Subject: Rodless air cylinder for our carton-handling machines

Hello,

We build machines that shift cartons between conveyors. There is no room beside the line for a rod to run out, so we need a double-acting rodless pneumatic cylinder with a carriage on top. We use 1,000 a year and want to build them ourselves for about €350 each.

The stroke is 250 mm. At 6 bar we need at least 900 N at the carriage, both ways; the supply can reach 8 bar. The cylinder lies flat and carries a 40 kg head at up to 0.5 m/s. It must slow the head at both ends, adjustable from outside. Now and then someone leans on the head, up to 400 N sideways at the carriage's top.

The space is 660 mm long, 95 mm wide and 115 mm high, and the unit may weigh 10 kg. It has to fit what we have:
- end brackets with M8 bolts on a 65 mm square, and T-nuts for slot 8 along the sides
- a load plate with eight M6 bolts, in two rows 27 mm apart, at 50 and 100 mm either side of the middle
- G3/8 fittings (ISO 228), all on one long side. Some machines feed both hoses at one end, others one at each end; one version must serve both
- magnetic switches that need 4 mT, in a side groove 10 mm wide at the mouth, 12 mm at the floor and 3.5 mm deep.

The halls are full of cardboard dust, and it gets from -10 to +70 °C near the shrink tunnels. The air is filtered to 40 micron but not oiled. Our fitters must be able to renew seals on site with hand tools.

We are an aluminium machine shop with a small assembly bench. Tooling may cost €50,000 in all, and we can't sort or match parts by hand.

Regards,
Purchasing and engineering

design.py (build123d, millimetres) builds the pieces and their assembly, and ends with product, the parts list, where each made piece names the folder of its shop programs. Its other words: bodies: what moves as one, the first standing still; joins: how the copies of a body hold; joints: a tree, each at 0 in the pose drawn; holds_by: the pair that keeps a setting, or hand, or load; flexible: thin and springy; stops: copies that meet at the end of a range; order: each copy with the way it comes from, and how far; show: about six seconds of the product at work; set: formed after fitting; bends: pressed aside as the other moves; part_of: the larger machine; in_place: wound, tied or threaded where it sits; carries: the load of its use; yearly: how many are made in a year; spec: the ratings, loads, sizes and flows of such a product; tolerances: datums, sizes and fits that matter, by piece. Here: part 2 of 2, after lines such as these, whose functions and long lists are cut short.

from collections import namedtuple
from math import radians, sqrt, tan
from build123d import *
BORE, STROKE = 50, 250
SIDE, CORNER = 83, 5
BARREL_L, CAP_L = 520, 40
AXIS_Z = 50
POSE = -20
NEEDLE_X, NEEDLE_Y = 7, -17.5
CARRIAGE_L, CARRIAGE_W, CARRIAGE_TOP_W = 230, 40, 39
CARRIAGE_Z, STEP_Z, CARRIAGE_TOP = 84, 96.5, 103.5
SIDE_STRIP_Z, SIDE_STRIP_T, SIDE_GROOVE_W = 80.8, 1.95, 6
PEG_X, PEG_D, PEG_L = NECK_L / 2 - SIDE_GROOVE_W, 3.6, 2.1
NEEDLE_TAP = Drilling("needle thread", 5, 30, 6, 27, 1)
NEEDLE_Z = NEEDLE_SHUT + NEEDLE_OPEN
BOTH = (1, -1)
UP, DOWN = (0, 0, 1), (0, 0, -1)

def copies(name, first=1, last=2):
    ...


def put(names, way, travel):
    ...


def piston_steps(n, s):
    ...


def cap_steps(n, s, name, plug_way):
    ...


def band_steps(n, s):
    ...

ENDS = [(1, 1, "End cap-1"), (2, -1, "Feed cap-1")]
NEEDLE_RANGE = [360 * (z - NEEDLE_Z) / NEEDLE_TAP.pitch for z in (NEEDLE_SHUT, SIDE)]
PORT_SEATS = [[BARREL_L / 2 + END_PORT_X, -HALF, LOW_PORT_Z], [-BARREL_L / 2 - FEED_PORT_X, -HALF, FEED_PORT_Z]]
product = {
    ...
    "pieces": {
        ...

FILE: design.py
        "Block screw, thread lock": {"bought": "ISO10642 M5x25", "finish": "zinc steel"},  # 1 Nm, on plastic
        "Band screw, thread lock": {"bought": "ISO4762 M4x16", "finish": "blackened steel"},
        "Draw screw, thread lock": {"bought": "ISO4762 M4x20", "finish": "blackened steel"},
        "Wiper washer": {"bought": "small washer ISO 7092 6.4 x 11 x 1.6", "finish": "zinc steel"},
    },
    "bodies": {
        "barrel": ["Barrel-1"],
        "carriage": ["Carriage-1", *copies("Wiper washer", 1, 4), *copies("Wiper screw, thread lock", 1, 4),
                     *[copy for name in ("Band ramp", "Bearing strip", "Side strip", "Sensor magnet", "Piston",
                                         "Piston pin", "Wear ring", "Piston seal", "Cushion seal", "Wiper")
                       for copy in copies(name)]],
        **{f"needle {n}": [f"Cushion needle-{n}", f"Needle O-ring-{n}"] for n, _, _ in ENDS},
    },
    "joins": [join for n, _, name in ENDS for join in (
        [f"Cushion tube-{n}", name, "glue"],  # retaining compound; the cushion's pressure bears on its shoulder
        [f"Sealing ball-{n}", name, "press"],
        [f"Magnetic strip-{n}", "Barrel-1", "glue"],
        [f"Sensor magnet-{n}", "Carriage-1", "glue"],
        [f"Side strip-{n}", "Carriage-1", "press"],
        *[[pin, f"Band tensioner-{n}", "press"] for pin in copies("Band pin", 2 * n - 1, 2 * n)],
        [f"Piston pin-{n}", "Carriage-1", "press"])],
    "joints": [
        {"name": "stroke", "type": "slide", "on": "barrel", "moves": "carriage", "at": [POSE, 0, AXIS_Z],
         "axis": [1, 0, 0], "range": [-STROKE / 2 - POSE, STROKE / 2 - POSE]},
        *[{"name": f"cushion {n}", "type": "screw", "on": "barrel", "moves": f"needle {n}", "axis": UP,
           "at": [s * (BARREL_L / 2 + NEEDLE_X), s * NEEDLE_Y, NEEDLE_Z], "pitch": NEEDLE_TAP.pitch,
           "range": NEEDLE_RANGE, "holds_by": [f"Needle O-ring-{n}", name]} for n, s, name in ENDS],
    ],
    "stops": [stop for n, s, name in ENDS for stop in (
        {"joint": "stroke", "at": s * STROKE / 2 - POSE, "between": [f"Piston-{n}", name]},
        {"joint": f"cushion {n}", "at": NEEDLE_RANGE[0], "between": [f"Cushion needle-{n}", name]},
        {"joint": f"cushion {n}", "at": NEEDLE_RANGE[1], "between": [f"Cushion needle-{n}", f"Top block-{n}"]})],
    # The bows travel with the carriage, so the taut bands clear its metal and the pistons' bodies.
    "bends": [
        ["Inner band-1", "Carriage-1"], ["Outer band-1", "Carriage-1"],
        *[["Inner band-1", copy] for name in ("Band ramp", "Side strip", "Piston", "Wear ring", "Piston seal")
          for copy in copies(name)],
        *[["Outer band-1", copy] for name in ("Band ramp", "Side strip", "Wiper") for copy in copies(name)],
    ],
    "order": [
        {"put": ["Barrel-1"]},
        put(copies("Magnetic strip"), UP, 10),
        {"group": "slide", "steps": [
            {"put": ["Carriage-1"]},
            *[put(f"Band ramp-{n}", [s, 0, 0], 80) for n, s, _ in ENDS],
            *[put([f"Side strip-{n}", f"Sensor magnet-{n}"], [0, s, 0], 25) for n, s, _ in ENDS],
            put(copies("Bearing strip"), [1, 0, 0], CARRIAGE_L + 5),
            put("Inner band-1", DOWN, 55),
            *piston_steps(1, 1), *piston_steps(2, -1)]},
        put("@slide", [-1, 0, 0], BARREL_L + CAP_L + 5),
        *cap_steps(*ENDS[0], DOWN), *cap_steps(*ENDS[1], [0, -1, 0]),
        put(copies("Band anchor"), UP, 25),
        put(copies("Band screw, thread lock"), UP, 30),
        {"put": ["Outer band-1"], "in_place": "threaded"},
        *band_steps(1, 1), *band_steps(2, -1),
        put(copies("Top block"), UP, 20),
        put(copies("Block screw, thread lock", 1, 4), UP, 30),
    ],
    "show": [{"move": {"stroke": at}, "seconds": 1.2} for at in (63, -63, 63, -63, 0)],
    "tolerances": {"Barrel": {"features": [{"at": [0, 0, AXIS_Z - BORE / 2], "size": "H9", "ra": 0.4}]},
                   "Side strip": {"datums": [[PEG_X / 2, 0, 0]],
                                  "features": [{"at": [PEG_X / 2, 0, SIDE_STRIP_T], "place": 0.08}]}},
    "part_of": "handling machine",  # which guards the pinch between carriage and top blocks
    "carries": [{"on": ["Carriage-1"], "newtons": 500}],
    "spec": {
        "size": [BARREL_L + 2 * CAP_L, SIDE, CARRIAGE_TOP],
        "celsius": [-20, 80],
        "work": [{"drive": "stroke", "by": "fluid", "out": "stroke", "travel": STROKE, "newtons": 1060, "rated": 1178}],
        "loads": [{"in": "Barrel-1", "bar": 8},
                  {"on": "Carriage-1", "newtons": 1571, "way": [1, 0, 0], "at": [POSE, 0, CARRIAGE_TOP]}],
        "flows": [{"of": "air", "bar": 8, "in": [x, y + 2, z], "out": [s * (BARREL_L / 2 - 60), 0, AXIS_Z], "bore": 6}
                  for s, (x, y, z) in zip(BOTH, PORT_SEATS)],
        "mates": [*[[name, "G3/8 port", seat, [0, -1, 0]] for (_, _, name), seat in zip(ENDS, PORT_SEATS)],
                  ["Barrel-1", "slot B8"], ["Carriage-1", "M6"], ["Cap screw-1", "M8"]],
    },
}
